# Toy quadcopter with propeller guards

**Who and why**
- Children and first-time pilots fly it indoors, hit the walls often, and want to fly on.
- It joins the transmitter and USB charger that we already sell.

**Goals**
- 100,000 a year, put together on our own toy lines with screwdrivers and small hand presses. Tooling can be spread over that volume.
- Factory cost of the craft: 9 USD at most.
- It looks like a silver, riveted aircraft. Lights show which way it points.

**Size and mass**
- Everything fitted, it goes into a carton 260 x 260 mm and 70 mm high inside.
- Toys of this size weigh about 62 g. Aim for that; 80 g is the limit.

**Flight**
- 5 minutes on one cell, at a mean draw of 15 W.
- Full lift of at least 1.7 times the weight.
- 20 m control range. It steadies itself.
- A lost signal or a blocked rotor stops the motors.

**Knocks**
- It meets a wall at 1 m/s without the blades touching anything.
- It survives a 1 m fall onto a hard floor.

**Must work with**
- Our 2.4 GHz transmitter.
- Our lithium cell: 3.7 V, 350 mAh, 8.75 A at most, 32 x 20.5 x 7.5 mm, 9.5 g. It may swell to 8.1 mm. It has a two-pin BT2.0 plug and is charged outside the craft.

**Safety and care**
- EN 71-1, EN 62115 and ASTM F963. The cell can be reached only with a tool, and no loose screw may come off its cover.
- At home, a parent changes a guard by hand, and a propeller with one small screwdriver.

**Design reasoning**

## What 5 minutes and 80 g leave to work with

The cell holds 3.7 V x 0.35 Ah = 1.3 Wh. At 15 W that is 5.2 minutes, so the rotors must be economical.

My mass budget is 71 g:

| Group | Mass, g |
|---|---|
| Shells and door | 27 |
| Motors with pinions | 13.4 |
| Cell | 9.5 |
| Rotors | 7.5 |
| Board, lights, plugs and screws | 5.7 |
| Guards | 5.4 |
| Motor frames with bushes | 2.6 |

The weight is 0.70 N, or 0.174 N per rotor in hover.

Three load cases matter: full throttle, a blocked rotor and a knock. At 1 m/s, 71 g carries 36 mJ.

## Large slow rotors or small fast ones

| Option | For | Against |
|---|---|---|
| Brushed motor, 55 mm propeller on its shaft | No gears | Ideal hover power goes with 1/diameter: 97/55 = 1.76 times as much |
| Brushless motors, direct | Long life | Each needs a three-phase controller, which works against 9 USD |
| **Brushed 7 x 20 mm motor, one gear stage, 97 mm propeller** | Low power, one transistor per motor | Gears, bushes and a second shaft |

The geared drive wins. I estimate that a 97 mm propeller takes 3.6 mN m at 7,500 rpm and lifts 0.34 N there. The motor stalls at 2.8 mN m, so it can't bring this propeller to that speed directly.

Fifty teeth on twelve give 4.17 to 1. The motor then turns at 31,250 rpm and must give 3.6 / 4.17 / 0.9 = 0.96 mN m. It has 2.8 x (1 - 31,250/50,000) = 1.05 mN m, a margin of 9 % at 3.7 V. That is gone if cell, plugs and leads lose 0.12 V at some 6 A, so full throttle must be measured on a cell under load; if it falls short, blades or gear ratio must change. In hover the rotor needs about 1.9 mN m, against 2.6 from the motor's rated torque.

The rotors stand 80 mm from the centre, 113 mm apart, which leaves 16 mm between neighbouring tips. Like hands stand diagonally opposite, as yaw control needs.

## The motor becomes the leg

A 20 mm motor standing on the arm would end at about 48 mm, among the blades. I hang it in the foot instead, shaft upward, with the gears under a dome. The pod is then leg, motor housing and gear cover in one. Air passes from five holes in the dome to slots and a vent in the foot.

A moulded motor frame holds motor and rotor shaft 9.35 mm apart, so the shells' tolerances stay out of the mesh. Two bronze bushes carry a 1.46 mm steel shaft. Lift runs from propeller screw to gear sleeve, shaft, shaft head, lower bush and frame.

The blades turn some 22 mm above the upper bush. Two deep braces therefore hold the bushes' tower. I estimate the first whirl at 11,400 rpm, to be tested.

## Guards that fit the carton

A closed ring of 54 mm radius would fit between neighbours, but its rim is 339 mm long. I use a 126 degree arc of 67 mm radius, 147 mm long, on the outer side only. Less rim means less mass.

When it flies nose-first into a flat wall, two guards touch first, nearly 13 mm ahead of the blades. The craft measures 236 mm square over the guards and 60 mm high.

Each guard is a separate nylon piece with two barbed prongs, so a broken one doesn't cost a shell.

## Two shells, one level seam

A body with four separate arms needs more tools, joints and painting. Two shells, split level at 23.5 mm around the widest line, take in body, arms and pods. Rivets and panel lines come from the mould. A tongue 0.7 mm high aligns the seam. Walls are 0.9 mm, with 1.2 mm along the crowns to lead the melt.

## A cell that only a screwdriver frees

The cell lies in a 32.5 x 21 mm pocket in the belly, on a foam pad that gives way to 8.1 mm. A braced wall ahead of it takes its push in a nose-first crash. The door has a latch for closing and a captive M1.6 screw as the lock.

## Pieces and how they are made

At 100,000 a year moulds pay, and most pieces are shaped to leave a two-part mould without slides. The hinge bores in lower shell and door need side pins.

| Piece | Material | Process | What it asks of the shape |
|---|---|---|---|
| Shells, battery door | ABS, silver paint | Injection moulding | Draft from the parting; even walls |
| Guard | PA6 | Injection moulding | Parting through the middle of every rod |
| Propellers | PP | Injection moulding | One mould for each hand |
| Motor frame, pinion | PA6 | Injection moulding | Bores formed by core pins |
| Main gear | Acetal | Injection moulding | Three gates, for even shrinkage |
| Rotor shaft | Stainless steel 420 | Cold heading, hardening, grinding | Head and reduced end from one wire |
| Eye lens | PC | Injection moulding | Hollow, for an even wall |
| Flight board | FR4, 0.8 mm | Etching, placing, reflow | Lies flat over the cell |
| Foam pad | Foam | Die cutting | Flat outline |

Motors, bushes, cell, connectors, lamps, switch and screws are bought.

## Current, leads and lights

The board carries gyro, receiver, processor and one transistor per motor. The processor holds each motor to 2.5 A and all four to 8 A, under the cell's 8.75 A. It stops them after 0.3 s of a blocked rotor. At 2.5 A a rotor sees 6.6 mN m.

Two leads per motor run through the hollow arm, in slots of two ribs that keep them under the seam. Both lamps stand on the board just behind their lenses, so no wire ties the upper shell to the lower. The aerial is a 30 mm wire, about a quarter wave.

## Building it and keeping it flying

1. Press two bushes into each frame, put the shaft through from below and press the gear onto it. Press the pinion onto the motor, then press and glue the motor into the frame from below.
2. Set the four drives into the lower shell, screw down the board, and plug in the leads.
3. Close the upper shell, turn the craft over and drive sixteen screws from below.
4. Fit cell, door, hinge pin and lock screw, then guards and propellers.

For a new cell, the lock screw is undone, a fingernail frees the latch and the door swings 100 degrees. The cell drops out with its connector, which is parted in the hand. A guard pulls off; a propeller has one screw.

Both hands of propeller fit every hub, and with two of them swapped the craft would tip over at take-off. Each propeller therefore has a raised letter on both blades, and the arm it belongs on has the same one: A turns clockwise seen from above, B anticlockwise.

## Check against the brief

| Target | Verdict |
|---|---|
| 260 x 260 x 70 mm | Met: 236 x 236 x 60 mm; the wider guards must still fit |
| 62 g aim, 80 g limit | Aim missed, limit met: 71 g, to which the changed guards will add. Does the buyer accept up to 80 g? |
| 5 minutes at 15 W | To be tested: 5.2 minutes if the whole charge can be used; at 80 g, hovering takes (80/71)^1.5 = 1.2 times the power it takes at 71 g. 5 minutes need 97 % of the charge; if the cell gives less, lighter parts or better blades must lower the draw |
| Lift 1.7 times weight | To be tested: 4 x 0.34 / 0.70 = 1.9, but only 1.36 / 0.785 = 1.73 if the guards bring the craft to 80 g; both need 3.58 V at the motors |
| 20 m range, self-steadying | To be tested |
| Stop on lost signal or blocked rotor | To be tested |
| Wall at 1 m/s, blades free | **Missed:** about 0.3 m/s |
| 1 m fall | To be tested, on every side: 0.071 x 9.81 x 1 = 0.70 J, some twenty times the wall's 36 mJ |
| Our transmitter | To be tested |
| Our cell, also swollen | Met: 9.7 mm from door to stop leaves the pad 1.6 mm |
| Cell behind a tool, no loose screw | Tool: met, an M1.6 screw locks the door. No loose screw: not shown; the thread overlaps the door's hole by only (1.6 - 1.4)/2 = 0.1 mm a side and was turned in through it, so the screw needs a firmer stop unless pulling and turning prove that it stays |
| The three standards | **Missed:** fingers reach the blades between the guards; the rest is to be tested |
| Guard by hand, propeller by screwdriver | Met in layout; the guard's pull is to be tested |
| Silver riveted look, heading lights | Met: moulded rivets, silver paint, two red lamps at the nose |
| 100,000 a year on our lines | Met in layout: moulded pieces, hand presses and screws |
| 9 USD | Not costed, which must be done before release; brushed motors, few slides and shared drive pieces serve it |

Weak spots, and what must change:
- Thin guards keep the mass down but bend into the blades in hits above about 0.3 m/s. The current limit then protects the motors. To hold at 1 m/s and 80 g, the guards must take (1/0.3)² x 80/71 = 12.5 times the energy. A rod's stiffness goes with the square of its mass, so thicker rods alone would add 5.4 x (√12.5 - 1) = 14 g; the guards must also reach farther out, into the 12 mm that the carton leaves on each side, and whether the 9 g left under the limit then suffice is still to be worked out.
- Between neighbouring guards some 57 mm stays open, so a chair leg can reach the blades, and so can a child's fingers. Each rim must run on until it nearly meets its neighbour's, held near its ends so that a push doesn't bend them into the blades, at some cost in the same 9 g; what a blade does to a finger from above or below has to be tested.

The model that follows has neither of these two changes yet, and I hold back its release for both.

design.py (build123d, millimetres) builds the pieces and their assembly, and ends with product, the parts list, where each made piece names the folder of its shop programs. Its other words: bodies: what moves as one, the first standing still; joins: how the copies of a body hold; joints: a tree, each at 0 in the pose drawn; after: joints that move first; holds_by: the pair that keeps a setting, or hand, or load; lifted: off the floor for this move; stops: copies that meet at the end of a range; couples: gears, screws, belts and cables; followers: pushed along until they touch; cables: drawn only; order: each copy with the way it comes from, and how far; show: about six seconds of the product at work; comes_out: pulls right out; slack: loose by nature, but captive; limbs: a latch, tab or flap that bends as part of its piece; yearly: how many are made in a year; spec: the ratings, loads, sizes and flows of such a product; drives: what moves each axis; balances: it walks, flies, swims or balances. Part 1 of 2:

FILE: design.py
import math
from bisect import bisect
from collections import namedtuple
from functools import cache
from itertools import accumulate

from build123d import *


# Shells, door and board are drawn with x toward the nose and y to the craft's left; arms, pods and
# all that they carry with x outward along the arm. Heights count from the floor throughout.

# ---- Layout
HEADING = 225                      # where the nose points
ARM_ANGLES = (45, 135, 225, 315)   # front left, rear left, rear right, front right
ROTOR_R = 80
SEAM = 23.5                        # the level joint of the two shells
WALL, CROWN, CROWN_HALF, DRAFT = 0.9, 1.2, 5, 1   # the upper shell is thicker in the domes' caps, at its waist and in a band along each crown, which leads the melt
# The seam's stepped lip, round body and arms and into each pod's shoulder: a tongue on the lower shell stands in a rebate of the upper.
# Sizes across count inward from the skin
LIP_SKIN, LIP_PLAY, LIP_BACK, LIP_HIGH, LIP_ROOT, LIP_LEAN, POD_LIP, LIP_END = 0.5, 0.08, 1.15, 0.7, 1.8, 0.15, 1.15, -19

# ---- Skin. Rows: x, middle y, half width, height from the seam; p and q: how full the section is, across and upward.
Form = namedtuple("Form", "rows p q skew", defaults=(0,))
PLAN = ((-43, 1.2), (-40, 5.6), (-33, 10.8), (-22, 16.6), (-10, 21), (2, 22.8), (14, 21.2), (24, 17.2), (32, 10.8), (36, 5), (37.8, 0.9))
BACK_HIGH = (1.2, 4.4, 7.7, 11.3, 13.7, 14.5, 13.7, 11.5, 7.8, 4.2, 0.9)
BELLY_DEEP = (1, 3, 4.8, 6.6, 7.6, 8, 7.6, 6.2, 4.2, 2.4, 0.7)
BACK = Form(tuple((x, 0, w, h) for (x, w), h in zip(PLAN, BACK_HIGH)), 2.5, 2.3)
BELLY = Form(tuple((x, 0, w, h) for (x, w), h in zip(PLAN, BELLY_DEEP)), 2.4, 2.2)
CANOPY = Form(((-9, 0, 4.5, 12.8), (-3, 0, 7.5, 14.7), (5, 0, 8.5, 16), (14, 0, 8, 16), (22, 0, 6.4, 14.5), (28, 0, 4.6, 12.2), (31.5, 0, 2.8, 9.6), (33, 0, 1.6, 6)), 2, 4)
NACELLE = Form(((-36, 5, 2, 3.5), (-30, 9, 3.3, 6.6), (-22, 12.4, 4.2, 9.5), (-10, 14.8, 5.1, 12.2), (3, 15.7, 5.5, 13.4), (14, 14.8, 5.3, 13), (22, 13.1, 4.6, 11.6), (26.7, 11.8, 4.1, 10.7)), 2, 5)
ARM_PLAN = ((14, 10.6), (30, 9), (36, 8.2), (43, 7.3), (50, 6.6), (55, 6.4), (59, 6.8), (64, 8.2))
ARM_HIGH = (6.6, 5.8, 5.4, 5, 4.7, 4.6, 5, 6.4)
ARM_DEEP = (5.2, 4.7, 4.5, 4.3, 4.1, 4.1, 4.4, 5.4)
ARM_TOP = Form(tuple((x, 0, w, h) for (x, w), h in zip(ARM_PLAN, ARM_HIGH)), 2.4, 2.4)
ARM_UNDER = Form(tuple((x, 0, w, h) for (x, w), h in zip(ARM_PLAN, ARM_DEEP)), 2.6, 2.4)
ROOT_SKEW = 22                     # collar and inner panel line follow the body's flank
COLLAR_PLAN = ((17, 12), (24, 11.2), (26.8, 10.3), (28.8, 10.1), (30.4, 8.2))
COLLAR_TOP = Form(tuple((x, 0, w, h) for (x, w), h in zip(COLLAR_PLAN, (7.8, 7.4, 6.7, 6.5, 5))), 2.4, 2.4, ROOT_SKEW)
COLLAR_UNDER = Form(tuple((x, 0, w, h) for (x, w), h in zip(COLLAR_PLAN, (6, 6, 5.7, 5.5, 3.9))), 2.6, 2.4, ROOT_SKEW)

# Pods. Rows: z, middle x from the rotor's axis, half length, half width.
POD_WAIST = (SEAM, -5, 18, 13.5)
DOME = (POD_WAIST, (26, -5.2, 16.8, 12.9), (28.5, -5.3, 15.4, 12.1), (31, -5.2, 13.8, 10.9), (32.4, -5, 12.5, 9.5), (33, -4.8, 11.4, 8))
CAP = ((31, -4.4, 10.7, 7.1), (33.5, -4.4, 10.4, 6.8), (34.7, -4.4, 10, 6.4), (35.3, -4.4, 9.3, 5.7))
FOOT = ((0, -6.5, 9.2, 6.6), (0.6, -6.5, 10, 7.4), (2.5, -6.4, 10.9, 8.1), (8, -6, 12.7, 9.7), (16, -5.4, 15.3, 11.8), POD_WAIST)
RING_D, RING_BORE, RING_TOP, RING_BLEND = 8.6, 5.6, 37.5, 0.6
VENT_D, VENT_CHAMFER, VENTS = 2, 0.25, ((-11.4, 0), (-9, 3.1), (-9, -3.1), (-5.6, 3.9), (-5.6, -3.9))
SOLE_VENT_D, SOLE_VENT_X = 8.2, -5.2
FOOT_SLOT_W, FOOT_SLOT_TOP, FOOT_SLOTS = 3.3, 12.3, ((-4.6, 53, 5), (-10.4, 102, 4.6))   # from x on the arm's line, direction, start

# Panel lines and rivets
LINE_W, LINE_DEEP = 0.5, 0.15
RIVET_R, RIVET_HIGH, RIVET_PITCH, RIVET_OFF = 0.45, 0.28, 2.3, 1.3
CROSS_LINES, COWL_LINE, SPINE = (3.3, -22.5), 23.3, (-8.5, -41)
COWL_LINE_Y, TAIL_LINE = (7.2, 10.4), ((-30.5, 8.7), (-41, 3.2))   # the nacelles' lines run on, over the deck and to the tail
CANOPY_RIVETS = ((-6.5, 2.6), (-1, 5.2), (6, 6.8), (14, 7.2), (22, 6.3), (28, 4.9), (32.3, 2.7))
NACELLE_RIVETS = ((-20.5, 12.8), (-10, 13.6), (3, 13.8), (14, 12.8), (22, 11.4))
ARM_LINES, ARM_STUD_X, ARM_STUD_D = (35.6, 50.3), 43.7, 3
EYE, EYE_D, EYE_TILT, LENS_RIM = (26.2, 11.8, 30.2), 6, 2, 0.9
EYE_PLANE = Plane(EYE, x_dir=(0, 1, 0), z_dir=Vector(1, 0, 0).rotate(Axis.Y, -EYE_TILT))
LENS_STEM_D, LENS_STEM, LENS_BORE = 5.2, 2.5, 3
SWITCH_WINDOW_X, SWITCH_WINDOW_TOP = (-1.5, 2.7), 26

# ---- Screws: thread-forming 1.4 mm. In the recess of each well stands a spigot, of the upper shell or of a motor frame
PILOT_D, PILOT_TOP, CLEAR_D, SCREW_POD, SCREW_LONG, SCREW_SHORT = 1.1, 27.8, 1.6, 7, 6, 5   # each grips two diameters of full thread
BOSS_D, SPIGOT_LONG, SPIGOT_CHAMFER, RECESS_D, RECESS_DEEP = 3.6, 0.6, 0.2, 3.2, 0.7
SPIGOT_D, FRAME_SPIGOT_D, SHELL_CLEAR_D = 2.8, 3.05, 1.8   # between the shells 0.2 of play a side takes up their unlike shrinkage; the small frames sit closer
WELL_D, WELL_BORE, WELL_SEAT = 4.7, 3.1, 1.7   # the head's seat lies WELL_SEAT under the well's rim
ROOT_SCREW = (30, 0)
WELL_NOTCH_D, WELL_NOTCHES = 2.2, ((8.5, 0, 15), (-7, 11.9, 20.2), (-7, -11.9, 20.2))   # blunt the tips of the feet's dimples
FRAME_SCREW, POD_SCREWS = (7.5, 0), ((-7, 10.9), (-7, -10.9))   # their wells are the oval dimples of the feet

# ---- Rotor drive: a 7 x 20 coreless motor and one spur stage
MODULE, WHEEL_TEETH, PINION_TEETH, PRESSURE_ANGLE, SHIFT, BACKLASH = 0.3, 50, 12, 20, 0.3, 0.025   # the mesh bears centres 0.1 off either way
RATIO = WHEEL_TEETH / PINION_TEETH
MOTOR_X = -(MODULE * (WHEEL_TEETH + PINION_TEETH) / 2 + 0.05)
MOTOR_D, MOTOR_LONG, MOTOR_TOP, MOTOR_SHAFT_D, MOTOR_SHAFT_OUT = 7, 20, 24.5, 1, 4.5
FRAME_SEAT, FRAME_TOP, FRAME_RIB_TOP, FRAME_RIB_FOOT, FRAME_RIB_W = 22, 25.4, 24.8, 19, 1.1
MOTOR_VOLTS, MOTOR_RPM, MOTOR_STALL, MOTOR_RATED, GEAR_YIELD = 3.7, 50000, 0.0028, 0.0007, 0.9   # torques in N m
MOTOR_KT = MOTOR_VOLTS / (MOTOR_RPM * math.pi / 30)
MOTOR_OHMS = MOTOR_VOLTS * MOTOR_KT / MOTOR_STALL
MOTOR_AMPS, TOTAL_AMPS = 2.5, 8    # what the processor, reading the shunt, allows one motor and all four
SOCKET_DEEP, SOCKET_GRIP, SOCKET_LIP_D, TOWER_FOOT, TOWER_D, TOWER_BORE, MOTOR_SOCKET_D = 8, 6.5, 5, 18.5, 4.6, 2.2, 8.5
SOCKET_FOOT = MOTOR_TOP - SOCKET_DEEP
BRACE_ANGLE, BRACE_LONG, BRACE_LEVEL = 128, 10, 1.2   # two braces run from the tower to the bar between the eyes, and end level with it
MOTOR_GRIP, MOTOR_REST_X, MOTOR_REST_GAP = 0.09, (-13, -10.3), 0.2   # three lands centre the can, and glue between them keeps it from turning; a rib in the foot backs it up
BUSH_D, BUSH_BORE, BUSH_LONG, BUSH_PROUD, BUSH_CHAMFER, BUSH_GRIP = 3, 1.5, 2, 0.25, 0.15, 0.06
SHAFT_D, SHAFT_HEAD_D, SHAFT_HEAD_HIGH, SHAFT_STEP, SHAFT_TOP, KNURL_D = 1.46, 2.6, 0.8, 31, 37, 1.2   # 1.4 over the knurl's crests, which pass the bushes by 0.1
END_FLOAT, GEAR_FLOOR = 0.2, 1.5   # at each end of the tower; the shaft's tip bottoms on the floor in the gear's sleeve, which sets it
WHEEL_Z, WHEEL_FACE, WHEEL_WEB, WHEEL_RIM_R, WHEEL_WINDOWS = 26.1, 1.4, 0.8, 6.2, 6
PINION_Z, PINION_FACE, PINION_HUB_D, PINION_HUB, PINION_CAP = 25.7, 2.6, 2.8, 0.8, 0.8   # the motor's shaft bottoms under the cap
SLEEVE_D, SLEEVE_SPIGOT_D, SLEEVE_TOP, DOG_W, DOG_HIGH = 4.2, 3, 47.2, 2.6, 1.3
LEAD_IN = 0.3                      # chamfer at the mouth of each pressed seat
KNURL_GRIP = 0.01                  # a seat's interference on the plain size of a knurled part; the knurl's crests, 0.1 higher a side, are left out

# ---- Propeller. Rows: radius, leading edge y and z, trailing edge y and z, thickness.
HUB_D, HUB_FOOT, HUB_WAIST, HUB_TOP, HUB_SEAT, HUB_RECESS_D = 5.8, 41, 47.6, 51, 49, 3.8
CAMBER = 0.04
BLADE = ((1.6, 2, 49, -2, 45.8, 3), (4, 4.4, 49.6, -4.4, 44.8, 1.9), (7, 5.8, 50.2, -7, 43.8, 1.1), (11, 6.7, 50.7, -8.3, 43.7, 0.9), (21, 7.2, 51.2, -8.4, 44.7, 0.78),
         (30, 7.2, 51, -8, 45.5, 0.72), (42, 6.3, 50, -6.8, 46.2, 0.72), (46, 4.7, 49.3, -5.1, 46.7, 0.72), (47.9, 2.6, 48.7, -3, 47.3, 0.72), (48.5, 1, 48.3, -1.4, 47.7, 0.72))

# ---- Raised letters pair each propeller with its arms: A turns clockwise from above, B anticlockwise. Each is an outline, then the holes in it
LETTERS = {"A": (((-1.6, -2), (-0.4, 2), (0.4, 2), (1.6, -2), (0.95, -2), (0.62, -0.9), (-0.62, -0.9), (-0.95, -2)), ((-0.44, -0.3), (0, 1.17), (0.44, -0.3))),
           "B": (((-1.4, -2), (-1.4, 2), (0.6, 2), (1.2, 1.4), (1.2, 0.65), (0.85, 0.2), (1.4, -0.3), (1.4, -1.35), (0.75, -2)),
                 ((-0.8, 0.4), (-0.8, 1.4), (0.35, 1.4), (0.6, 1.15), (0.6, 0.65), (0.35, 0.4)), ((-0.8, -1.4), (-0.8, -0.2), (0.5, -0.2), (0.8, -0.5), (0.8, -1.1), (0.5, -1.4)))}
LETTER_HIGH, BLADE_LETTER_X, ARM_LETTER_X = 0.25, 16, 55

# ---- Guard: the rim is an arc in a plane that rises outward; spokes as x, y, z
RIM_R, RIM_APEX, RIM_TILT, RIM_SWEEP = 67, (56.5, 59.5), 17.5, 63
RIM_WIDTH, RIM_DEPTH = ((0, 3), (25, 2.6), (51, 2), (63, 1.5)), ((0, 1.5), (51, 1.4), (63, 1.3))   # by the angle from the apex
SPOKE_D, BEAD_D, HOOK = 1.5, 2.1, (-2.6, -2.6, -0.8)
# Sections of the spokes: share of the way, width, depth. They are deepest where a push on the rim bends them most, and spread into the rim.
OUTER_SECTION = ((0, 2.1, 2.7), (0.2, 2, 2.6), (0.4, 1.5, 1.6), (0.9, 1.3, 1.3), (1, 1.8, 1.3))
INNER_SECTION = ((0, 1.6, 2.3), (0.5, 1.4, 2), (0.8, 1.3, 1.5), (0.93, 1.3, 1.3), (1, 1.8, 1.3))
FORK = (12.5, 19.7, 28.7)
OUTER_SPOKE, OUTER_SPOKE_AT = ((2.6, 12, 28.7), FORK, (18.8, 27, 28.7), (24.2, 35, 29.8), (27.8, 43, 34), (29.6, 48, 42), (30.6, 49.5, 48.6), (31.6, 50.5, 51.2)), 51
INNER_SPOKE, INNER_SPOKE_AT = (FORK, (21, 16, 29), (31, 12.4, 30), (40.5, 9.6, 31.9), (47.8, 7.3, 35.7), (52, 5.7, 41.5), (53.6, 4.6, 48.5), (54.3, 4, 54.5), (54.7, 3.7, 57.6), (55.4, 3.6, 59.1)), 3
BAND_Z, BAND_THICK, BAND_END, KNUCKLES = (27.3, 30.2), 1.4, 1.4, ((*OUTER_SPOKE[0][:2], 1.4), (9, 7.3, 0.8))   # upright ribs on the band: x, y, radius
SLOT_Y, SLOT_BACK, WINDOW_X = (7, 9.8), 1, (-8.8, -5.3)
PRONG_Y, PRONG_ROOT_Y, PRONG_Z, PRONG_TIP, BARB, PLAY = (7.7, 9.1), (7.25, 9.7), (28.2, 29.9), -8.4, 0.6, 0.08   # the roots bear on their slots' outer walls, so that the band can't spread
BARB_BACK, PRONG_TAPER = 55, 0.4   # the barb's back slopes, so that a hand draws the guard off; the tip is thinned to swing clear of the window's wall

# ---- Battery bay and door
BAY_PLAN, BAY_FLOOR, BAY_CORNER, BAY_DRAFT = ((25, 14), (-22, 14), (-32, 10)), 11.8, 3.5, 3   # x, half width
DOOR_PLAN, DOOR_GAP, DOOR_OPENS, DOOR_TOP = ((22, 12.1), (-21.6, 12.1), (-29.5, 9)), 0.2, 100, BAY_FLOOR + 1   # the opening
BAY_HALF, (DOOR_FRONT, DOOR_HALF), DOOR_REAR = BAY_PLAN[0][1], DOOR_PLAN[0], DOOR_PLAN[-1][0]
HINGE_HIGH, HINGE_PIN_D, HINGE_PIN_LONG, KNUCKLE_R, KNUCKLE_W = 1.8, 1, 28, 1.5, 4.5
HINGE = (DOOR_FRONT - HINGE_HIGH * math.tan(math.radians(DOOR_OPENS / 2)), 0, BAY_FLOOR + HINGE_HIGH)   # the open door lies against the bay's front edge, far from the plug
LATCH_X, LATCH_HALF, LATCH_THICK, LATCH_BEND_Z, LATCH_BARB, LATCH_BENDS, LATCH_LEAN = (DOOR_REAR + DOOR_GAP, -24.9), 3, 1.2, 21, 0.7, 7, 3
NAIL_DEEP, NAIL_HALF = 1, 3.5      # the latch ends flush with the belly; a nail reaches it in a notch under its ledge
LEDGE = BAY_FLOOR + NAIL_DEEP + WALL
BARB_Z = (LEDGE + 0.1, LEDGE + 0.5)
# A captive M1.6 screw locks the door, as toy standards ask for a small cell. Undone, its thread lies in a turret of the door.
LOCK_AT, LOCK_D, LOCK_PITCH, LOCK_LONG, LOCK_THREAD, LOCK_NECK_D, LOCK_HOLE_D, LOCK_HEAD = (-26.9, 6.5), 1.6, 0.35, 6, 2.4, 1.15, 1.4, (3.2, 1.3)
TURRET_D, TURRET_BORE, TURRET_TOP = 3.7, 1.9, BAY_FLOOR + LOCK_LONG - LOCK_THREAD
INSERT_D, INSERT_LONG, INSERT_BOSS_D = 2.6, 3, 4.7
DOOR_VENTS, DOOR_VENT = (-15.5, -13, -10.5, -8, 8, 10.5, 13, 15.5), (1.4, 16)
FLANGE_W, FLANGE = 1, ((-19, 1), (-8, 2), (6, 3.4), (HINGE[0], 3.4))   # along each edge of the door: x, height
CELL, CELL_PLAY = (32, 20.5, 7.5), 0.25                # LiPo size 752030, over its protection board and tape
PAD, PAD_CORNER, PAD_SQUEEZED = (12, 12, 3), 1.5, 2.2   # it gives way to a cell of 8.1
CELL_Z, POCKET = DOOR_TOP + PAD_SQUEEZED, (CELL[0] / 2 + CELL_PLAY, CELL[1] / 2 + CELL_PLAY)
POCKET_MOUTH, POCKET_CHAMFER, END_WALL, END_WALL_TOP, LEAD_GAP = 14.4, 0.6, 1.1, 20.5, 7   # the cell's lead leaves between the two halves of the rear wall
BAR_W, BAR_Z = 2, (CELL_Z + CELL[2], CELL_Z + CELL[2] + WALL)

# ---- Flight board and what stands on it
BOARD_THICK, BOARD_TOP, POST_D = 0.8, SEAM + 0.8, 3
BOARD_OUTLINE = ((14.5, -16.4), (18.2, -14.2), (18.2, -8.8), (14.5, -7.5), (14.5, 7.5), (18.2, 8.8), (18.2, 14.2), (14.5, 16.4), (6, 16.4), (6, 21), (-4.8, 21), (-4.8, 16.8),
                 (-11.5, 16.8), (-15.5, 12.3), (-21, 12.3), (-23.4, 10), (-23.4, -5), (-30.5, -5), (-30.5, -9.4), (-21.5, -11.8), (-15, -11.8), (-11.5, -16.4))
BOARD_SCREWS = ((12, 14.2), (-9.5, 14.2), (-9.5, -14.2), (12, -14.2))
MOTOR_SOCKETS = ((6.3, 12.4), (-3.8, 12.4), (-3.8, -12.4), (6.3, -12.4))   # in the order of the arms; no pin comes through over the cell
SOCKET, SOCKET_PITCH, SOCKET_WALL, PLUG_PROUD = (4.25, 3.2, 4.2), 1.25, 0.5, 1.2   # Molex PicoBlade 53047
SWITCH, SWITCH_AT, KNOB, SWITCH_TRAVEL = (6.7, 2.7, 1.5), (0.6, 19.2), (1.3, 3, 1.1), 1.5           # MSK-12C02 with the long knob, which stands proud of the flank
AERIAL_AT, AERIAL_D, AERIAL_UP, AERIAL_LONG = (13, 0), 0.8, 6, 25                                   # a quarter wave at 2.4 GHz
# Each lamp stands on the board on bent legs, just behind its lens, so no wire runs to the upper shell.
LED_D, LED_LONG, LED_FLANGE_D, LED_FLANGE, LED_LEG, LED_PITCH, LED_BEND = 3, 5.16, 3.8, 1, 0.5, 2.54, 1.7
LED_AT, LED_HIGH = (16.5, EYE[1]), 5.7
# The BT2.0 pair lies loose behind the cell. Its socket ends a pigtail, which is soldered into the board and threaded through two relief holes.
POWER_SOCKET, POWER_PITCH, POWER_PLUG_PROUD, POWER_X = (5.9, 3.6, 7.6), 2, 4, -21.3
PIGTAIL_PADS, RELIEF_D, POWER_BEND = ((-20, -8), (-22, -6.8)), 1.3, 3.4   # plus, minus
RELIEF_HOLES = tuple((x - 2 * POWER_BEND, y) for x, y in PIGTAIL_PADS)
LEAD_D, LEAD_BEND, POWER_LEAD_D = 0.8, 2.6, 1.1   # thin-walled 26 and 24 AWG
ARM_RIBS, LEAD_Z = ((53, 0), (36, 3.9)), 21.9     # x of each rib in an arm, and y of its slot, which pinches the motor's leads well under the seam


# ======== Shapes that several pieces use
def through(rows, x):
    """The values at x on smooth curves through rows (x, value, ...), which never overshoot them."""
    k = min(max(bisect([r[0] for r in rows], x) - 1, 0), len(rows) - 2)
    step = rows[k + 1][0] - rows[k][0]
    t, values = (x - rows[k][0]) / step, []
    for i in range(1, len(rows[0])):
        before, here, after = ((rows[j + 1][i] - rows[j][i]) / (rows[j + 1][0] - rows[j][0]) for j in (max(k - 1, 0), k, min(k + 1, len(rows) - 2)))
        m0, m1 = (2 * here * other / (here + other) if here * other > 0 else 0 for other in (before, after))
        values.append(rows[k][i] + (rows[k + 1][i] - rows[k][i]) * t * t * (3 - 2 * t) + step * t * (1 - t) * ((1 - t) * m0 - t * m1))
    return values


def evenly(points, count):
    """count points at equal steps along a chain of points."""
    run = [0, *accumulate(math.dist(a, b) for a, b in zip(points, points[1:]))]
    spots = [(min(bisect(run, s := run[-1] * k / (count - 1)), len(run) - 1), s) for k in range(count)]
    return [tuple(a + (b - a) * (s - run[i - 1]) / (run[i] - run[i - 1]) for a, b in zip(points[i - 1], points[i])) for i, s in spots]


def steps(a, b, count):
    return [a + (b - a) * k / (count - 1) for k in range(count)]


LEAN = 0.06   # of its half width, by which each section narrows from the seam to its crown: the draft


@cache
def arch(p, q):
    """Half a section of unit width and height, from y = -1 over the crown to y = 1."""
    rise = [(math.cos(t), abs(math.sin(t)) ** (2 / q) if 0 < t < 3.14 else 0) for t in steps(0, math.pi, 401)]
    return evenly([(-math.copysign(abs(c) ** (2 / p), c) * (1 - LEAN * z), z) for c, z in rise], 225)


def station(form, x, wall=0):
    """Middle, half width and height at x: of the skin, or of the room that a wall leaves in it."""
    squares = [(r[0], r[1], r[2] ** 2, r[3] ** 2) for r in form.rows]
    near = [(through(squares, min(max(x + wall * math.sin(a), squares[0][0]), squares[-1][0])), wall * math.cos(a)) for a in (steps(-1.4, 1.4, 15) if wall else [0])]
    left, right = (min(side * y + math.sqrt(w) - inset for (y, w, _), inset in near) for side in (1, -1))
    return (left - right) / 2, (left + right) / 2, min(math.sqrt(h) - inset for (_, _, h), inset in near)


def hull(form, side=1, wall=0, ends=(0, 0), crown=0):
    """A smooth half body above (side 1) or below the seam; with a wall, the room in it, which stops short by ends and reaches past the seam."""
    past = 0.3 if wall else 0
    fine = [(x, *station(form, x, wall)) for x in steps(form.rows[0][0] + ends[0], form.rows[-1][0] - ends[1], 160)]
    sections = []
    for x, y, w, h in evenly(fine, 22):
        place = lambda u, v: Vector(u * w * math.tan(math.radians(-form.skew)), u * w, side * v * (h + past))
        leader = lambda u: Vector(0, 0, side * max(crown - wall, 0) * max(1 - (u * w / min(w / 2, CROWN_HALF)) ** 2, 0))
        unit = arch(form.p, form.q)[::16]
        pace, foot = math.dist(*unit[:2]), Vector(x, y, SEAM - side * past)
        points = [foot + place(u, v) - leader(u) for u, v in unit]
        top = Edge.make_spline(points, [place(LEAN * pace, pace), place(LEAN * pace, -pace)], parameters=list(range(len(unit))), scale=False)
        sections.append(Wire([top, Edge.make_line(points[-1], points[0])]))
    return Solid.make_loft(sections)


def skin_point(form, x, y, side=1):
    """The point of the skin over (x, y), and its outward normal."""
    unit = arch(form.p, form.q)
    middle, half, _ = station(form, x)
    k = min(max(bisect([u for u, _ in unit], (y - middle) / half), 1), len(unit) - 1)
    return round_point(form, x, (k - (unit[k][0] - (y - middle) / half) / (unit[k][0] - unit[k - 1][0])) / (len(unit) - 1), side)


def round_point(form, x, share, side=1, skew=0):
    """The point that lies share of the way round the section at x, and its outward normal; skew slants the section."""
    unit = arch(form.p, form.q)

    def spot(along, s):
        k = min(max(int(s := s * (len(unit) - 1)), 0), len(unit) - 2)
        u, v = (a + (b - a) * (s - k) for a, b in zip(unit[k], unit[k + 1]))
        slant = u * math.tan(math.radians(skew))
        along -= slant * station(form, along - slant * station(form, along)[1])[1]
        middle, half, high = station(form, along)
        return Vector(along, middle + u * half, SEAM + side * v * high)

    here = spot(x, share)
    return here, (spot(x + 0.1, share) - here).cross(spot(x, share + 0.005) - here).normalized() * side


def rivet(at, normal, radius=RIVET_R, high=RIVET_HIGH):
    return Solid.make_sphere(radius, Plane(at + normal * (high - radius), z_dir=normal), angle1=-35)


def panel_line(banks, across):
    """The cutter of a groove between two rows of points of the skin, which lie in upright planes square to across."""
    outlines = []
    for spots in banks:
        flat = [(at - across * (at - spots[0][0]).dot(across), (normal - across * normal.dot(across)).normalized()) for at, normal in spots]
        floor, roof = ([at + normal * lift for at, normal in flat] for lift in (-LINE_DEEP, 1))
        outlines.append(Wire([Edge.make_spline(floor, parameters=list(range(len(floor)))), Edge.make_line(floor[-1], roof[-1]),
                              Edge.make_spline(roof[::-1], parameters=list(range(len(roof)))), Edge.make_line(roof[0], floor[0])]))
    return Solid.make_loft(outlines, ruled=True)


def cross_line(form, x, side=1, skew=0):
    banks = [[round_point(form, x + off, s, side, skew) for s in steps(-0.02, 1.02, 21)] for off in (-LINE_W / 2, LINE_W / 2)]
    return panel_line(banks, Vector(1, 0, 0).rotate(Axis.Z, skew))


def pod(rows, wall=0, span=None):
    """A loft of ovals about an upright axis; with a wall, the room in it from span[0] to span[1]."""
    def oval(z):
        near = [(through(rows, min(max(z + wall * math.sin(a), rows[0][0]), rows[-1][0])), wall * math.cos(a)) for a in steps(-1.2, 1.2, 13)]
        return z, through(rows, z)[0], *(min(r[i] - inset for r, inset in near) for i in (1, 2))

    fine = [oval(z) for z in steps(*span, 60)] if wall else [(z, *through(rows, z)) for z in steps(rows[0][0], rows[-1][0], 120)]
    count = 6 if wall else max(8, round(fine[-1][0] - fine[0][0]))
    return Solid.make_loft([Wire([Edge.make_ellipse(a, b, Plane((x, 0, z)))]) for z, x, a, b in evenly(fine, count)])


def peg(d, z0, z1, at=(0, 0), draft=DRAFT):
    """A round boss or core pin: d across at z0, narrowing toward z1 by draft."""
    plane, high = Plane((*at, z0), x_dir=(1, 0, 0), z_dir=(0, 0, z1 - z0)), abs(z1 - z0)
    return Solid.make_cone(d / 2, d / 2 - high * math.tan(math.radians(draft)), high, plane) if draft else Solid.make_cylinder(d / 2, high, plane)


def rib(xs, ys, z0, z1, draft=DRAFT):
    """A rib or a blade of steel: xs by ys at z0, narrowing toward z1 by draft."""
    (x0, x1), (y0, y1), lean = sorted(xs), sorted(ys), abs(z1 - z0) * math.tan(math.radians(draft))
    plane = Plane((x0, y0, z0) if z1 > z0 else (x1, y0, z0), x_dir=(1 if z1 > z0 else -1, 0, 0), z_dir=(0, -1, 0))
    return Solid.make_wedge(x1 - x0, abs(z1 - z0), y1 - y0, lean, lean, x1 - x0 - lean, y1 - y0 - lean, plane.offset(y0 - y1))


def cone(d0, d1, z0, z1, at=(0, 0)):
    """A chamfer's or a lead-in's cone: d0 across at z0, d1 at z1."""
    return Solid.make_cone(d0 / 2, d1 / 2, abs(z1 - z0), Plane((*at, z0), x_dir=(1, 0, 0), z_dir=(0, 0, z1 - z0)))


def spigot(d, z0, z1, at):
    """It hangs from z0, and its chamfered end lies at z1."""
    end = d - 2 * (z0 - z1 - SPIGOT_CHAMFER) * math.tan(math.radians(0.5))
    return cone(d, end, z0, z1 + SPIGOT_CHAMFER, at).fuse(cone(end, end - 2 * SPIGOT_CHAMFER, z1 + SPIGOT_CHAMFER, z1, at))


def rod(points, width, depth, count=44):
    """A rod along a smooth curve; width and depth give its section for each share of the way."""
    path, sections = Edge.make_spline(points), []
    for s in steps(0, 1, count):
        along = path % s
        level = along.cross(Vector(0, 0, 1)).normalized()
        ring = [path @ s + along.cross(level) * depth(s) / 2 * math.cos(a) + level * width(s) / 2 * math.sin(a) for a in steps(0, 2 * math.pi, 9)[:-1]]
        sections.append(Wire([Edge.make_spline(ring, periodic=True, parameters=list(range(9)))]))
    return Solid.make_loft(sections)


def on_arms(shape, handed=False):
    """A shape drawn on one arm, on all four; a handed one is mirrored from arm to arm."""
    other = shape.mirror(Plane.XZ) if handed else shape
    return [Rot(0, 0, angle) * (other if k % 2 else shape) for k, angle in enumerate(ARM_ANGLES)]


def both_sides(*shapes):
    return [*shapes, *(s.mirror(Plane.XZ) for s in shapes)]


def raised_letter(letter, shape, x):
    """A letter that follows the top of a shape at x and stands proud of it, with its head toward the middle."""
    outline, *holes = LETTERS[letter]
    with BuildPart() as raised:
        add(Pos(0, 0, LETTER_HIGH) * shape)
        with BuildSketch(Plane((x, 0, 0), x_dir=(0, 1, 0), z_dir=(0, 0, 1))):
            Polygon(*outline, align=None)
            for hole in holes:
                Polygon(*hole, align=None, mode=Mode.SUBTRACT)
        extrude(amount=HUB_TOP + 1, mode=Mode.INTERSECT)
    return raised.part


AT_ROTOR = Pos(ROTOR_R, 0, 0)


def seam_plug(*levels, leans=True):
    """The plan of body, arms and pods at the seam, as a solid through levels of (height over the seam, inset from the skin); over the seam it may lean in with the skin."""
    def plan(form, rise, inset, short):
        fine = [(x, station(form, x, inset + LIP_LEAN * max(rise, 0) * leans)[1]) for x in steps(form.rows[0][0] + short, form.rows[-1][0] - short, 160)]
        left, right = ([Vector(x - side * w * math.tan(math.radians(form.skew)), side * w, SEAM + rise) for x, w in evenly(fine, 22)] for side in (1, -1))
        along = list(range(len(left)))
        return Wire([Edge.make_spline(left, parameters=along), Edge.make_line(left[-1], right[-1]), Edge.make_spline(right[::-1], parameters=along), Edge.make_line(right[0], left[0])])

    def oval(rise, inset):
        x, a, b = through(DOME, SEAM + max(rise, 0) * leans)
        return Wire([Edge.make_ellipse(a - inset * POD_LIP, b - inset, Plane((ROTOR_R + x, 0, SEAM + rise)))])

    body, arm, collar = (Solid.make_loft([plan(form, rise, inset, short + inset) for rise, inset in levels], ruled=True) for form, short in ((BACK, 0.9), (ARM_TOP, 0), (COLLAR_TOP, 0)))
    return body.fuse(*on_arms(arm.fuse(collar, Solid.make_loft([oval(*level) for level in levels], ruled=True)), handed=True))


# ======== Upper shell
@cache
def upper_arm():
    """Arm top with its panel lines, rivets and root collar, and the pod's dome with its cap and ring."""
    lines = list(zip(ARM_LINES, (ROOT_SKEW, 0)))
    with BuildPart() as arm:
        add(hull(ARM_TOP))
        add([cross_line(ARM_TOP, x, skew=skew) for x, skew in lines], mode=Mode.SUBTRACT)
        add([rivet(*round_point(ARM_TOP, x + off, s, skew=skew)) for x, skew in lines for off in (-RIVET_OFF, RIVET_OFF) for s in steps(0.2, 0.8, 6)])
        crown, up = round_point(ARM_TOP, ARM_STUD_X, 0.5)
        add(Solid.make_cone(ARM_STUD_D / 2 + 0.5, ARM_STUD_D / 2 - 0.4, 0.8, Plane(crown - up * 0.5, z_dir=up)))
        add(rivet(crown + up * 0.3, up, high=0.2))
        add(hull(COLLAR_TOP))
        add(AT_ROTOR * pod(DOME))
        add(AT_ROTOR * pod(CAP))
        add(AT_ROTOR * peg(RING_D, CAP[-1][0] - 1, RING_TOP, draft=6))
        fillet(arm.edges().filter_by(GeomType.CIRCLE).filter_by_position(Axis.Z, CAP[-1][0] - 0.1, RING_TOP + 0.1), RING_BLEND)
    return arm.part


@cache
def fuselage():
    """The back with its canopy, two nacelles, panel lines and rivets."""
    along = lambda line: evenly([(x, *through(line, x)) for x in steps(line[0][0], line[-1][0], 60)], round((line[-1][0] - line[0][0]) / RIVET_PITCH) + 1)
    clear = lambda x: all(abs(x - line) > 0.9 for line in CROSS_LINES)
    with BuildPart() as nacelle:
        add(hull(NACELLE))
        split(bisect_by=EYE_PLANE, keep=Keep.BOTTOM)
        add([cross_line(NACELLE, x) for x in (*CROSS_LINES, COWL_LINE)], mode=Mode.SUBTRACT)
        add([rivet(*skin_point(NACELLE, x, y)) for x, y in along(NACELLE_RIVETS) if clear(x)])
        add([rivet(*round_point(NACELLE, x, s)) for x in (CROSS_LINES[0] - RIVET_OFF, CROSS_LINES[0] + RIVET_OFF) for s in (0.5, 0.62)])
        add([rivet(*round_point(NACELLE, x, 0.58)) for x in (COWL_LINE - RIVET_OFF, CROSS_LINES[1] - RIVET_OFF, CROSS_LINES[1] + RIVET_OFF)])
    deck = [(x, y) for x, y in along(CANOPY_RIVETS) if clear(x)]
    deck += [(x, RIVET_OFF) for x in steps(SPINE[0] - 0.5, SPINE[1] + 1.5, 13) if clear(x)]
    deck += [(CROSS_LINES[1] + off, y) for off in (-RIVET_OFF, RIVET_OFF) for y in (4, 6.3, 8.6)]
    with BuildPart() as body:
        add(hull(BACK))
        add([cross_line(BACK, x) for x in CROSS_LINES], mode=Mode.SUBTRACT)
        for span in (SPINE[0], CROSS_LINES[1] + 0.6), (CROSS_LINES[1] - 0.6, SPINE[1]):
            add(panel_line([[skin_point(BACK, x, y) for x in steps(*span, 8)] for y in (-LINE_W / 2, LINE_W / 2)], Vector(0, 1, 0)), mode=Mode.SUBTRACT)
        tail, end = (Vector(at) for at in TAIL_LINE)
        across = (end - tail).normalized().cross(Vector(0, 0, 1))
        banks = [[tail + (end - tail) * s + across * off for s in steps(0, 1, 8)] for off in (-LINE_W / 2, LINE_W / 2)]
        add(both_sides(panel_line([[skin_point(BACK, at.X, at.Y) for at in bank] for bank in banks], across),
                       panel_line([[skin_point(BACK, COWL_LINE + off, y) for y in steps(*COWL_LINE_Y, 4)] for off in (-LINE_W * 0.4, LINE_W * 0.4)], Vector(1, 0, 0))), mode=Mode.SUBTRACT)
        add([rivet(*skin_point(BACK, x, side * y)) for x, y in deck for side in (1, -1)] + [rivet(*skin_point(BACK, CANOPY.rows[-1][0] + 0.8, 0))])
        add(hull(CANOPY))
        add(both_sides(nacelle.part))
    return body.part


@cache
def upper_skin():
    with BuildPart() as skin:
        add(fuselage())
        add(on_arms(upper_arm(), handed=True))
        top = hull(ARM_TOP)
        add([Rot(0, 0, angle) * raised_letter("AB"[k % 2], top, ARM_LETTER_X) for k, angle in enumerate(ARM_ANGLES)])
    return skin.part


def eye_trough(radius, side, start, long):
    """A U about the left eye's axis, open upward (side 1) or downward."""
    with BuildPart() as trough:
        with BuildSketch(EYE_PLANE.offset(start)):
            with BuildLine():
                Polyline((-radius, 0), (-radius - 0.2, side * 6), (radius + 0.2, side * 6), (radius, 0))
                ThreePointArc((radius, 0), (0, -side * radius), (-radius, 0))
            make_face()
        extrude(amount=long)
    return trough.part


def switch_window():
    return rib(SWITCH_WINDOW_X, (SWITCH_AT[1], PLAN[5][1] + 1.5), SEAM - 0.5, SWITCH_WINDOW_TOP, 2)


def upper_openings():
    """The shaft's bore, five vents, and the slots and windows of the guard's prongs in each dome; the scoops before the eyes."""
    floor = PRONG_Z[0] - PLAY
    top = CAP[-1][0]
    holes = [peg(RING_BORE, RING_TOP + 0.5, DOME[-1][0], draft=2)]
    holes += [peg(VENT_D, top - VENT_CHAMFER, DOME[-1][0], at, 3).fuse(cone(VENT_D, VENT_D + 4 * VENT_CHAMFER, top - VENT_CHAMFER, top + VENT_CHAMFER, at)) for at in VENTS]
    holes += both_sides(*(rib(xs, SLOT_Y, floor, CAP[-1][0], -2) for xs in ((SLOT_BACK, POD_WAIST[2]), WINDOW_X)))
    return [hole for shape in holes for hole in on_arms(AT_ROTOR * shape)] + both_sides(eye_trough(EYE_D / 2 + 0.05, 1, 0, 8))


SHELL_SCREWS = [(ROOT_SCREW, SEAM), *(((ROTOR_R + x, y), FRAME_SEAT) for x, y in POD_SCREWS)]   # place and well's rim


def upper_spigots():
    """Only the arms' roots have one; in the pods the bosses bear flat on the frames' eyes."""
    return on_arms(spigot(SPIGOT_D, SEAM + 0.3, SEAM - SPIGOT_LONG, ROOT_SCREW))


def upper_pilots():
    mouths = [(at, SEAM - SPIGOT_LONG * (rim == SEAM)) for at, rim in SHELL_SCREWS]
    return [s for at, z in mouths for s in on_arms(peg(PILOT_D + 0.05, z - 0.2, PILOT_TOP, at, 0.55).fuse(cone(CLEAR_D + 0.2, PILOT_D - 0.1, z - 0.1, z + 0.3, at)))]


def lip_breaks(wider=0):
    """The lip stops short of the screws, of the pods' gated walls, and of the waist, where the board's tab reaches the switch."""
    low, high = SEAM - LIP_ROOT - 1, SEAM + 2
    stops = peg(WELL_D + 0.4 + wider, low, high, ROOT_SCREW, -DRAFT), AT_ROTOR * rib((LIP_END - wider / 2, POD_WAIST[2]), (-POD_WAIST[2], POD_WAIST[2]), low, high, -DRAFT)
    waist = rib((SWITCH_AT[0] - 6.2 - wider / 2, SWITCH_AT[0] + 6.2 + wider / 2), (SWITCH_AT[1], PLAN[5][1] + 1), low, high, -DRAFT)
    return [*(s for stop in stops for s in on_arms(stop)), *both_sides(waist)]


@cache
def upper_room():
    """The hollow of the upper shell and the rebate round its rim, less its bosses and the ribs that hold the guards' prongs."""
    roof, catch_x = CAP[-1][0], (WINDOW_X[1] - 0.4, WINDOW_X[1] + 1)
    with BuildPart() as dome:
        add(pod(DOME, WALL, (SEAM - 0.3, DOME[-1][0] - WALL)))
        add(pod(CAP, WALL, (CAP[0][0], CAP[-1][0] - CROWN)))
        add([peg(BOSS_D - 0.3, SEAM - 1, roof, at, -0.5) for at in POD_SCREWS], mode=Mode.SUBTRACT)
        x, y = POD_SCREWS[0]
        add(both_sides(rib((x - 0.5, x + 0.5), (PRONG_Y[0], y), SEAM - 1, PRONG_Z[0] + 0.5, -0.5)), mode=Mode.SUBTRACT)                  # prong's floor
        add(both_sides(rib(catch_x, (SLOT_Y[0] - 0.7, PRONG_Y[0] - PLAY), PRONG_Z[0] + 0.1, roof, -0.5)), mode=Mode.SUBTRACT)              # catch
        add(both_sides(*(rib(xs, (SLOT_Y[0] - 0.4, POD_WAIST[3]), PRONG_Z[1] + PLAY, roof, -0.5) for xs in
                         ((catch_x[0] + 0.2, catch_x[1] + 0.2), (SLOT_BACK - 1, SLOT_BACK + 0.4)))), mode=Mode.SUBTRACT)                  # roofs
        add(both_sides(rib((SLOT_BACK - 3, SLOT_BACK + 0.7), (SLOT_Y[0] + 0.3, PRONG_Y[1] + 0.3), BAND_Z[0], PRONG_Z[1] + PLAY)))          # prong's way
    with BuildPart() as arm:
        add(hull(ARM_TOP, wall=WALL, crown=CROWN))
        add(hull(COLLAR_TOP, wall=WALL, ends=(0, 0.6)))
        add(AT_ROTOR * dome.part)
        add(peg(BOSS_D, SEAM - 1, roof, ROOT_SCREW, -DRAFT), mode=Mode.SUBTRACT)
    with BuildPart() as room:
        add(hull(BACK, wall=WALL, ends=(2.2, 2.2), crown=CROWN))
        add(hull(CANOPY, wall=WALL, ends=(1, 1.8), crown=CROWN))
        add(both_sides(hull(NACELLE, wall=WALL, ends=(3, WALL + 0.5))))
        add(both_sides(rib((PLAN[4][0], PLAN[6][0]), (PLAN[5][1] - CROWN + 0.1, PLAN[5][1] + 2), SEAM - 0.5, roof, -14)), mode=Mode.SUBTRACT)   # waist
        add(on_arms(arm.part, handed=True))
        add(seam_plug((-0.2, LIP_SKIN), (LIP_HIGH + 0.1, LIP_SKIN)).cut(*lip_breaks(-0.3)))
        add([*both_sides(eye_trough(LENS_STEM_D / 2 + 0.04, -1, -LENS_STEM - 1, LENS_STEM + 1.2)), switch_window()])
        add(both_sides(eye_trough(EYE_D / 2 + 0.05 + WALL, 1, 0, 8)), mode=Mode.SUBTRACT)
    return room.part


@cache
def upper_outside():
    with BuildPart() as outside:
        add(upper_skin())
        add(upper_openings(), mode=Mode.SUBTRACT)
    return outside.part


def make_upper_shell():
    with BuildPart() as shell:
        add(upper_outside())
        add(upper_room(), mode=Mode.SUBTRACT)
        add(upper_spigots())
        add(upper_pilots(), mode=Mode.SUBTRACT)
    return shell.part


# ======== Lower shell
WELLS = SHELL_SCREWS + [((ROTOR_R + FRAME_SCREW[0], FRAME_SCREW[1]), FRAME_SEAT)]


def plan_sketch(plan, z, inset=0, corner=0):
    """An outline that is the same on both sides, from its points of (x, half width)."""
    with BuildSketch(Plane.XY.offset(z)) as sketch:
        Polygon(*plan, *((x, -y) for x, y in plan[::-1]), align=None)
        if inset:
            offset(amount=-inset, kind=Kind.INTERSECTION)
        if corner:
            fillet(sketch.vertices(), corner)
    return sketch.sketch


def bay(wall=0):
    """The battery box under the belly, or the room in it."""
    with BuildPart() as box:
        extrude(plan_sketch(BAY_PLAN, BAY_FLOOR + wall, wall, BAY_CORNER - wall), SEAM - 1.5 - BAY_FLOOR - wall / 2, taper=-BAY_DRAFT)
        if not wall:
            fillet(box.edges().group_by(Axis.Z)[0], 0.8)
    return box.part


@cache
def bay_opening():
    """The door's opening with the nail's notch, the cell's pocket with its chamfered mouth, the notches for the door's flanges and front edge, and the seat and bore of the lock's insert."""
    (half_x, half_y), flare = POCKET, POCKET_CHAMFER
    with BuildPart() as opening:
        extrude(plan_sketch(DOOR_PLAN, BAY_FLOOR, corner=0.5), POCKET_MOUTH - BAY_FLOOR, taper=0.5)
        add(rib((BAY_PLAN[-1][0] - 1, DOOR_REAR + 1), (-NAIL_HALF, NAIL_HALF), BAY_FLOOR, BAY_FLOOR + NAIL_DEEP, 5))
        add(rib((-half_x, half_x), (-half_y, half_y), BAR_Z[0], POCKET_MOUTH - 0.5, -0.5))
        add(rib((-half_x - flare, half_x + flare), (-half_y - flare, half_y + flare), POCKET_MOUTH, POCKET_MOUTH + 2 * flare, 30))
        for x in *(x for x, _ in BOARD_SCREWS[:2]), half_x + END_WALL / 2:
            top = DOOR_TOP + through(FLANGE, x + 1)[0] + 2 * DOOR_GAP
            add(both_sides(rib((x - 1.2, x + 1.2), (half_y - 0.2, DOOR_HALF - 0.05), top, DOOR_TOP, -0.5)))
        add(rib((HINGE[0] - KNUCKLE_R, DOOR_FRONT - 0.05), (-WALL, WALL), HINGE[2] + KNUCKLE_R, DOOR_TOP, -0.5))
        add([peg(INSERT_BOSS_D + 0.4, POCKET_MOUTH - 0.5, TURRET_TOP, LOCK_AT), peg(INSERT_D, TURRET_TOP - 0.5, TURRET_TOP + INSERT_LONG + 1.2, LOCK_AT, 0)])
    return opening.part


def lower_openings():
    """The screws' wells, the feet's cooling slots and vents, and the bay's opening."""
    slots = [AT_ROTOR * Pos(x, 0) * Rot(0, 0, side * angle) * rib((start, POD_WAIST[2]), (-FOOT_SLOT_W / 2, FOOT_SLOT_W / 2), -1, FOOT_SLOT_TOP)
             for x, angle, start in FOOT_SLOTS for side in (1, -1)]
    slots.append(AT_ROTOR * peg(SOLE_VENT_D, -0.5, WALL + 0.3, (SOLE_VENT_X, 0)))
    wells = [peg(WELL_BORE, rim - WELL_SEAT, -1, at, -0.5).fuse(peg(SHELL_CLEAR_D, rim - WELL_SEAT - 1, rim - RECESS_DEEP + 0.2, at, 0)) for at, rim in WELLS]
    wells += [AT_ROTOR * peg(WELL_NOTCH_D, top, -1, (x, y), -0.5) for x, y, top in WELL_NOTCHES]
    return [bay_opening(), *(hole for shape in slots + wells for hole in on_arms(shape))]


def hinge_bore(d=HINGE_PIN_D - KNURL_GRIP, reach=BAY_HALF + 2):
    return Solid.make_cylinder(d / 2, 2 * reach, Plane((HINGE[0], -reach, HINGE[2]), z_dir=(0, 1, 0)))


@cache
def tongue():
    """Its face leans in, which leads the upper shell on; its back runs out into the wall below."""
    face = LIP_SKIN + LIP_PLAY
    back = seam_plug((-LIP_ROOT - 0.2, LIP_BACK + 0.06), (LIP_HIGH + 0.2, LIP_BACK), leans=False)
    return seam_plug((-LIP_ROOT, LIP_BACK - 0.15), (-0.3, face), (LIP_HIGH, face)).cut(back, *lip_breaks())


@cache
def lower_outside():
    with BuildPart() as arm:
        add(hull(ARM_UNDER, -1))
        add([cross_line(ARM_UNDER, x, -1, skew) for x, skew in zip(ARM_LINES, (ROOT_SKEW, 0))], mode=Mode.SUBTRACT)
        add(hull(COLLAR_UNDER, -1))
        add(AT_ROTOR * pod(FOOT))
    with BuildPart() as outside:
        add(hull(BELLY, -1))
        add(on_arms(arm.part, handed=True))
        add(bay())
        add(lower_openings(), mode=Mode.SUBTRACT)
    return outside.part


THIN = (-WALL / 2, WALL / 2)


def bay_fittings():
    """What stands in the body's hollow. The bay's opening trims each piece from below."""
    beside, (lock_x, lock_y), boss_top = BAY_HALF - 0.2, LOCK_AT, TURRET_TOP + INSERT_LONG + 1
    posts = [peg(POST_D, SEAM, BAY_FLOOR, at, -0.5) for at in BOARD_SCREWS]
    cheeks = [rib((x - 0.4, x + 0.4), (-y, y), BAR_Z[1] - 0.1, BAY_FLOOR, -0.5) for x, y in BOARD_SCREWS[:2]]
    bars = [rib((x - BAR_W / 2, x + BAR_W / 2), (-POCKET[1] + 0.1, POCKET[1] - 0.1), BAR_Z[1], BAR_Z[0] - 0.3, -DRAFT) for x, _ in BOARD_SCREWS[:2]]
    bulkhead = [rib((POCKET[0] - 0.2, POCKET[0] + END_WALL), (-beside, beside), END_WALL_TOP, BAY_FLOOR, -0.5),
                rib((POCKET[0], BAY_PLAN[0][0]), THIN, END_WALL_TOP - 2, BAY_FLOOR, -0.5)]   # its brace takes the cell's blow in a crash on the nose
    rear_wall = both_sides(rib((-POCKET[0] - END_WALL - 0.2, 0.2 - POCKET[0]), (LEAD_GAP, beside), END_WALL_TOP, BAY_FLOOR, -0.5))
    ledge = rib((BAY_PLAN[-1][0], DOOR_REAR + 0.3), (-NAIL_HALF - WALL, NAIL_HALF + WALL), LEDGE, BAY_FLOOR, -DRAFT)
    lock = [peg(INSERT_BOSS_D - 0.1, boss_top, POCKET_MOUTH, LOCK_AT, -0.5), rib([lock_x + t for t in THIN], (lock_y, BAY_HALF - 1.5), boss_top - 0.3, BAY_FLOOR, -0.5),
            rib((BAY_PLAN[-1][0], lock_x), [lock_y + t for t in THIN], boss_top - 0.3, BAY_FLOOR, -0.5)]
    lugs = both_sides(rib((HINGE[0] - 1.5, HINGE[0] + 1.5), (DOOR_HALF + 0.1, BAY_HALF + 1), HINGE[2] + 1.5, BAY_FLOOR, -DRAFT))
    with BuildPart() as fittings:
        add([*posts, *cheeks, *bars, *bulkhead, *rear_wall, ledge, *lock, *lugs])
        add([peg(PILOT_D + 0.04, SEAM + 0.2, BOARD_TOP - SCREW_SHORT - 0.6, at, 0.55) for at in BOARD_SCREWS], mode=Mode.SUBTRACT)
    return fittings.solids()


@cache
def lower_room():
    """The hollow of the lower shell, less the wells and ribs of the arms and the fittings of the bay."""
    with BuildPart() as arm:
        add([hull(ARM_UNDER, -1, WALL), hull(COLLAR_UNDER, -1, WALL, (0, 0.6))])
        add(AT_ROTOR * pod(FOOT, WALL, (WALL, SEAM + 0.3)))
        for x, y in ARM_RIBS:
            slot = rib((x - 1, x + 1), (y - LEAD_D - 0.2, y + LEAD_D + 0.2), SEAM, LEAD_Z - LEAD_D * 0.6, 7)
            add(rib((x - 0.4, x + 0.4), (-ARM_PLAN[0][1], ARM_PLAN[0][1]), SEAM - 0.5, BAY_FLOOR, -DRAFT).cut(slot), mode=Mode.SUBTRACT)
        add([peg(WELL_D, rim, 0, at, -0.5) for at, rim in WELLS], mode=Mode.SUBTRACT)
        add([AT_ROTOR * rib((FRAME_SCREW[0] + 2, POD_WAIST[2]), THIN, FRAME_SEAT - 0.3, FOOT_SLOT_TOP, -DRAFT),
             AT_ROTOR * rib(MOTOR_REST_X, THIN, MOTOR_TOP - MOTOR_LONG - MOTOR_REST_GAP, 0, -DRAFT)], mode=Mode.SUBTRACT)
        add([peg(RECESS_D, rim - RECESS_DEEP, SEAM + 0.2, at, -DRAFT) for at, rim in WELLS])
    with BuildPart() as room:
        add([hull(BELLY, -1, WALL, (2.2, 2.6)), bay(WALL)])
        add(on_arms(arm.part, handed=True))
        add(bay_fittings(), mode=Mode.SUBTRACT)
    return room.part


def make_lower_shell():
    with BuildPart() as shell:
        add(lower_outside())
        add(lower_room(), mode=Mode.SUBTRACT)
        add(tongue())
        add(hinge_bore(), mode=Mode.SUBTRACT)
    return shell.part


# ======== Battery door
def latch_profile(inset=0):
    """The latch's arch as seen from the side, or the room inside it; its legs spread downward."""
    x0, x1 = LATCH_X[0] + inset, LATCH_X[1] - inset
    lean = (LATCH_BEND_Z - DOOR_TOP) * math.tan(math.radians(LATCH_LEAN))
    foot = BAY_FLOOR - (2 if inset else 0)
    with BuildSketch(Plane.XZ) as profile:
        with BuildLine():
            Polyline((x0 + lean, LATCH_BEND_Z), (x0, BARB_Z[0]), (x0, foot), (x1, foot), (x1, DOOR_TOP), (x1 - lean, LATCH_BEND_Z))
            ThreePointArc((x1 - lean, LATCH_BEND_Z), ((x0 + x1) / 2, LATCH_BEND_Z + (x1 - x0) / 2 - lean), (x0 + lean, LATCH_BEND_Z))
        make_face()
    return profile.sketch

def make_battery_door():
    half = DOOR_HALF - DOOR_GAP
    with BuildPart() as door:
        with BuildSketch(Plane.XY.offset(DOOR_TOP)):
            add(plan_sketch(((HINGE[0] + 0.9 + DOOR_GAP, DOOR_HALF), *DOOR_PLAN[1:]), 0, DOOR_GAP, 0.5))
            with Locations((LATCH_X[1] - LATCH_THICK, 0)):
                Rectangle(6, 2 * LATCH_HALF + 2, align=(Align.MAX, Align.CENTER), mode=Mode.SUBTRACT)
            with Locations(*((x, 0) for x in DOOR_VENTS)):
                SlotOverall(DOOR_VENT[1], DOOR_VENT[0], rotation=90, mode=Mode.SUBTRACT)
        extrude(amount=BAY_FLOOR - DOOR_TOP)
        with BuildPart():
            with BuildSketch(Plane.XZ):
                Polygon((FLANGE[0][0], DOOR_TOP), (FLANGE[-1][0], DOOR_TOP), *((x, DOOR_TOP + high) for x, high in FLANGE[::-1]), align=None)
            extrude(amount=half, both=True)
            add(Compound(both_sides(rib((FLANGE[0][0], FLANGE[-1][0]), (half - FLANGE_W, half), DOOR_TOP, SEAM, 0.6))), mode=Mode.INTERSECT)
        with BuildSketch(Plane.XZ.offset(half - KNUCKLE_W), Plane.XZ.offset(-half)):
            with Locations((HINGE[0], HINGE[2])):
                Circle(KNUCKLE_R)
                Rectangle(2 * KNUCKLE_R, HINGE[2] - DOOR_TOP, align=(Align.CENTER, Align.MAX))
            with Locations((HINGE[0], DOOR_TOP)):
                Rectangle(4, 4, align=(Align.CENTER, Align.MAX), mode=Mode.SUBTRACT)
        extrude(amount=KNUCKLE_W)
        with BuildPart():
            extrude(latch_profile(), LATCH_HALF, both=True)
            with BuildSketch(Plane.XZ):
                tip = LATCH_X[0]
                Polygon((tip + 0.6, BARB_Z[0]), (tip + 0.6, BARB_Z[1] + 2.3), (tip - LATCH_BARB, BARB_Z[1]), (tip - LATCH_BARB, BARB_Z[0]), align=None)
            extrude(amount=LATCH_HALF, both=True)
            extrude(latch_profile(LATCH_THICK), LATCH_HALF, both=True, mode=Mode.SUBTRACT)
            add(rib((LATCH_X[0] - 2, LATCH_X[1] + 1), (-LATCH_HALF + 0.05, LATCH_HALF - 0.05), BAY_FLOOR - 1, SEAM + 1), mode=Mode.INTERSECT)
        add(peg(TURRET_D, DOOR_TOP, TURRET_TOP, LOCK_AT))
        add([peg(TURRET_BORE, DOOR_TOP, TURRET_TOP, LOCK_AT, -DRAFT), peg(LOCK_HOLE_D, BAY_FLOOR, DOOR_TOP, LOCK_AT, 0), hinge_bore(HINGE_PIN_D + 0.1)], mode=Mode.SUBTRACT)
    return door.part


# ======== Eye lens: a thimble before its LED
def make_eye_lens():
    r, stem, bore = EYE_D / 2, LENS_STEM_D / 2, LENS_BORE / 2 + 0.03
    with BuildPart() as lens:
        with BuildSketch(Plane.XZ):
            with BuildLine():
                Polyline((r, LENS_RIM), (r, 0), (stem, 0), (stem - 0.03, LEAD_IN - LENS_STEM), (stem - 0.2, -LENS_STEM), (bore + 0.06, -LENS_STEM), (bore, LENS_RIM))
                RadiusArc((bore, LENS_RIM), (0, LENS_RIM + bore), -bore)
                Line((0, LENS_RIM + bore), (0, LENS_RIM + r))
                RadiusArc((0, LENS_RIM + r), (r, LENS_RIM), r)
            make_face()
        revolve(axis=Axis.Z)
    return lens.part
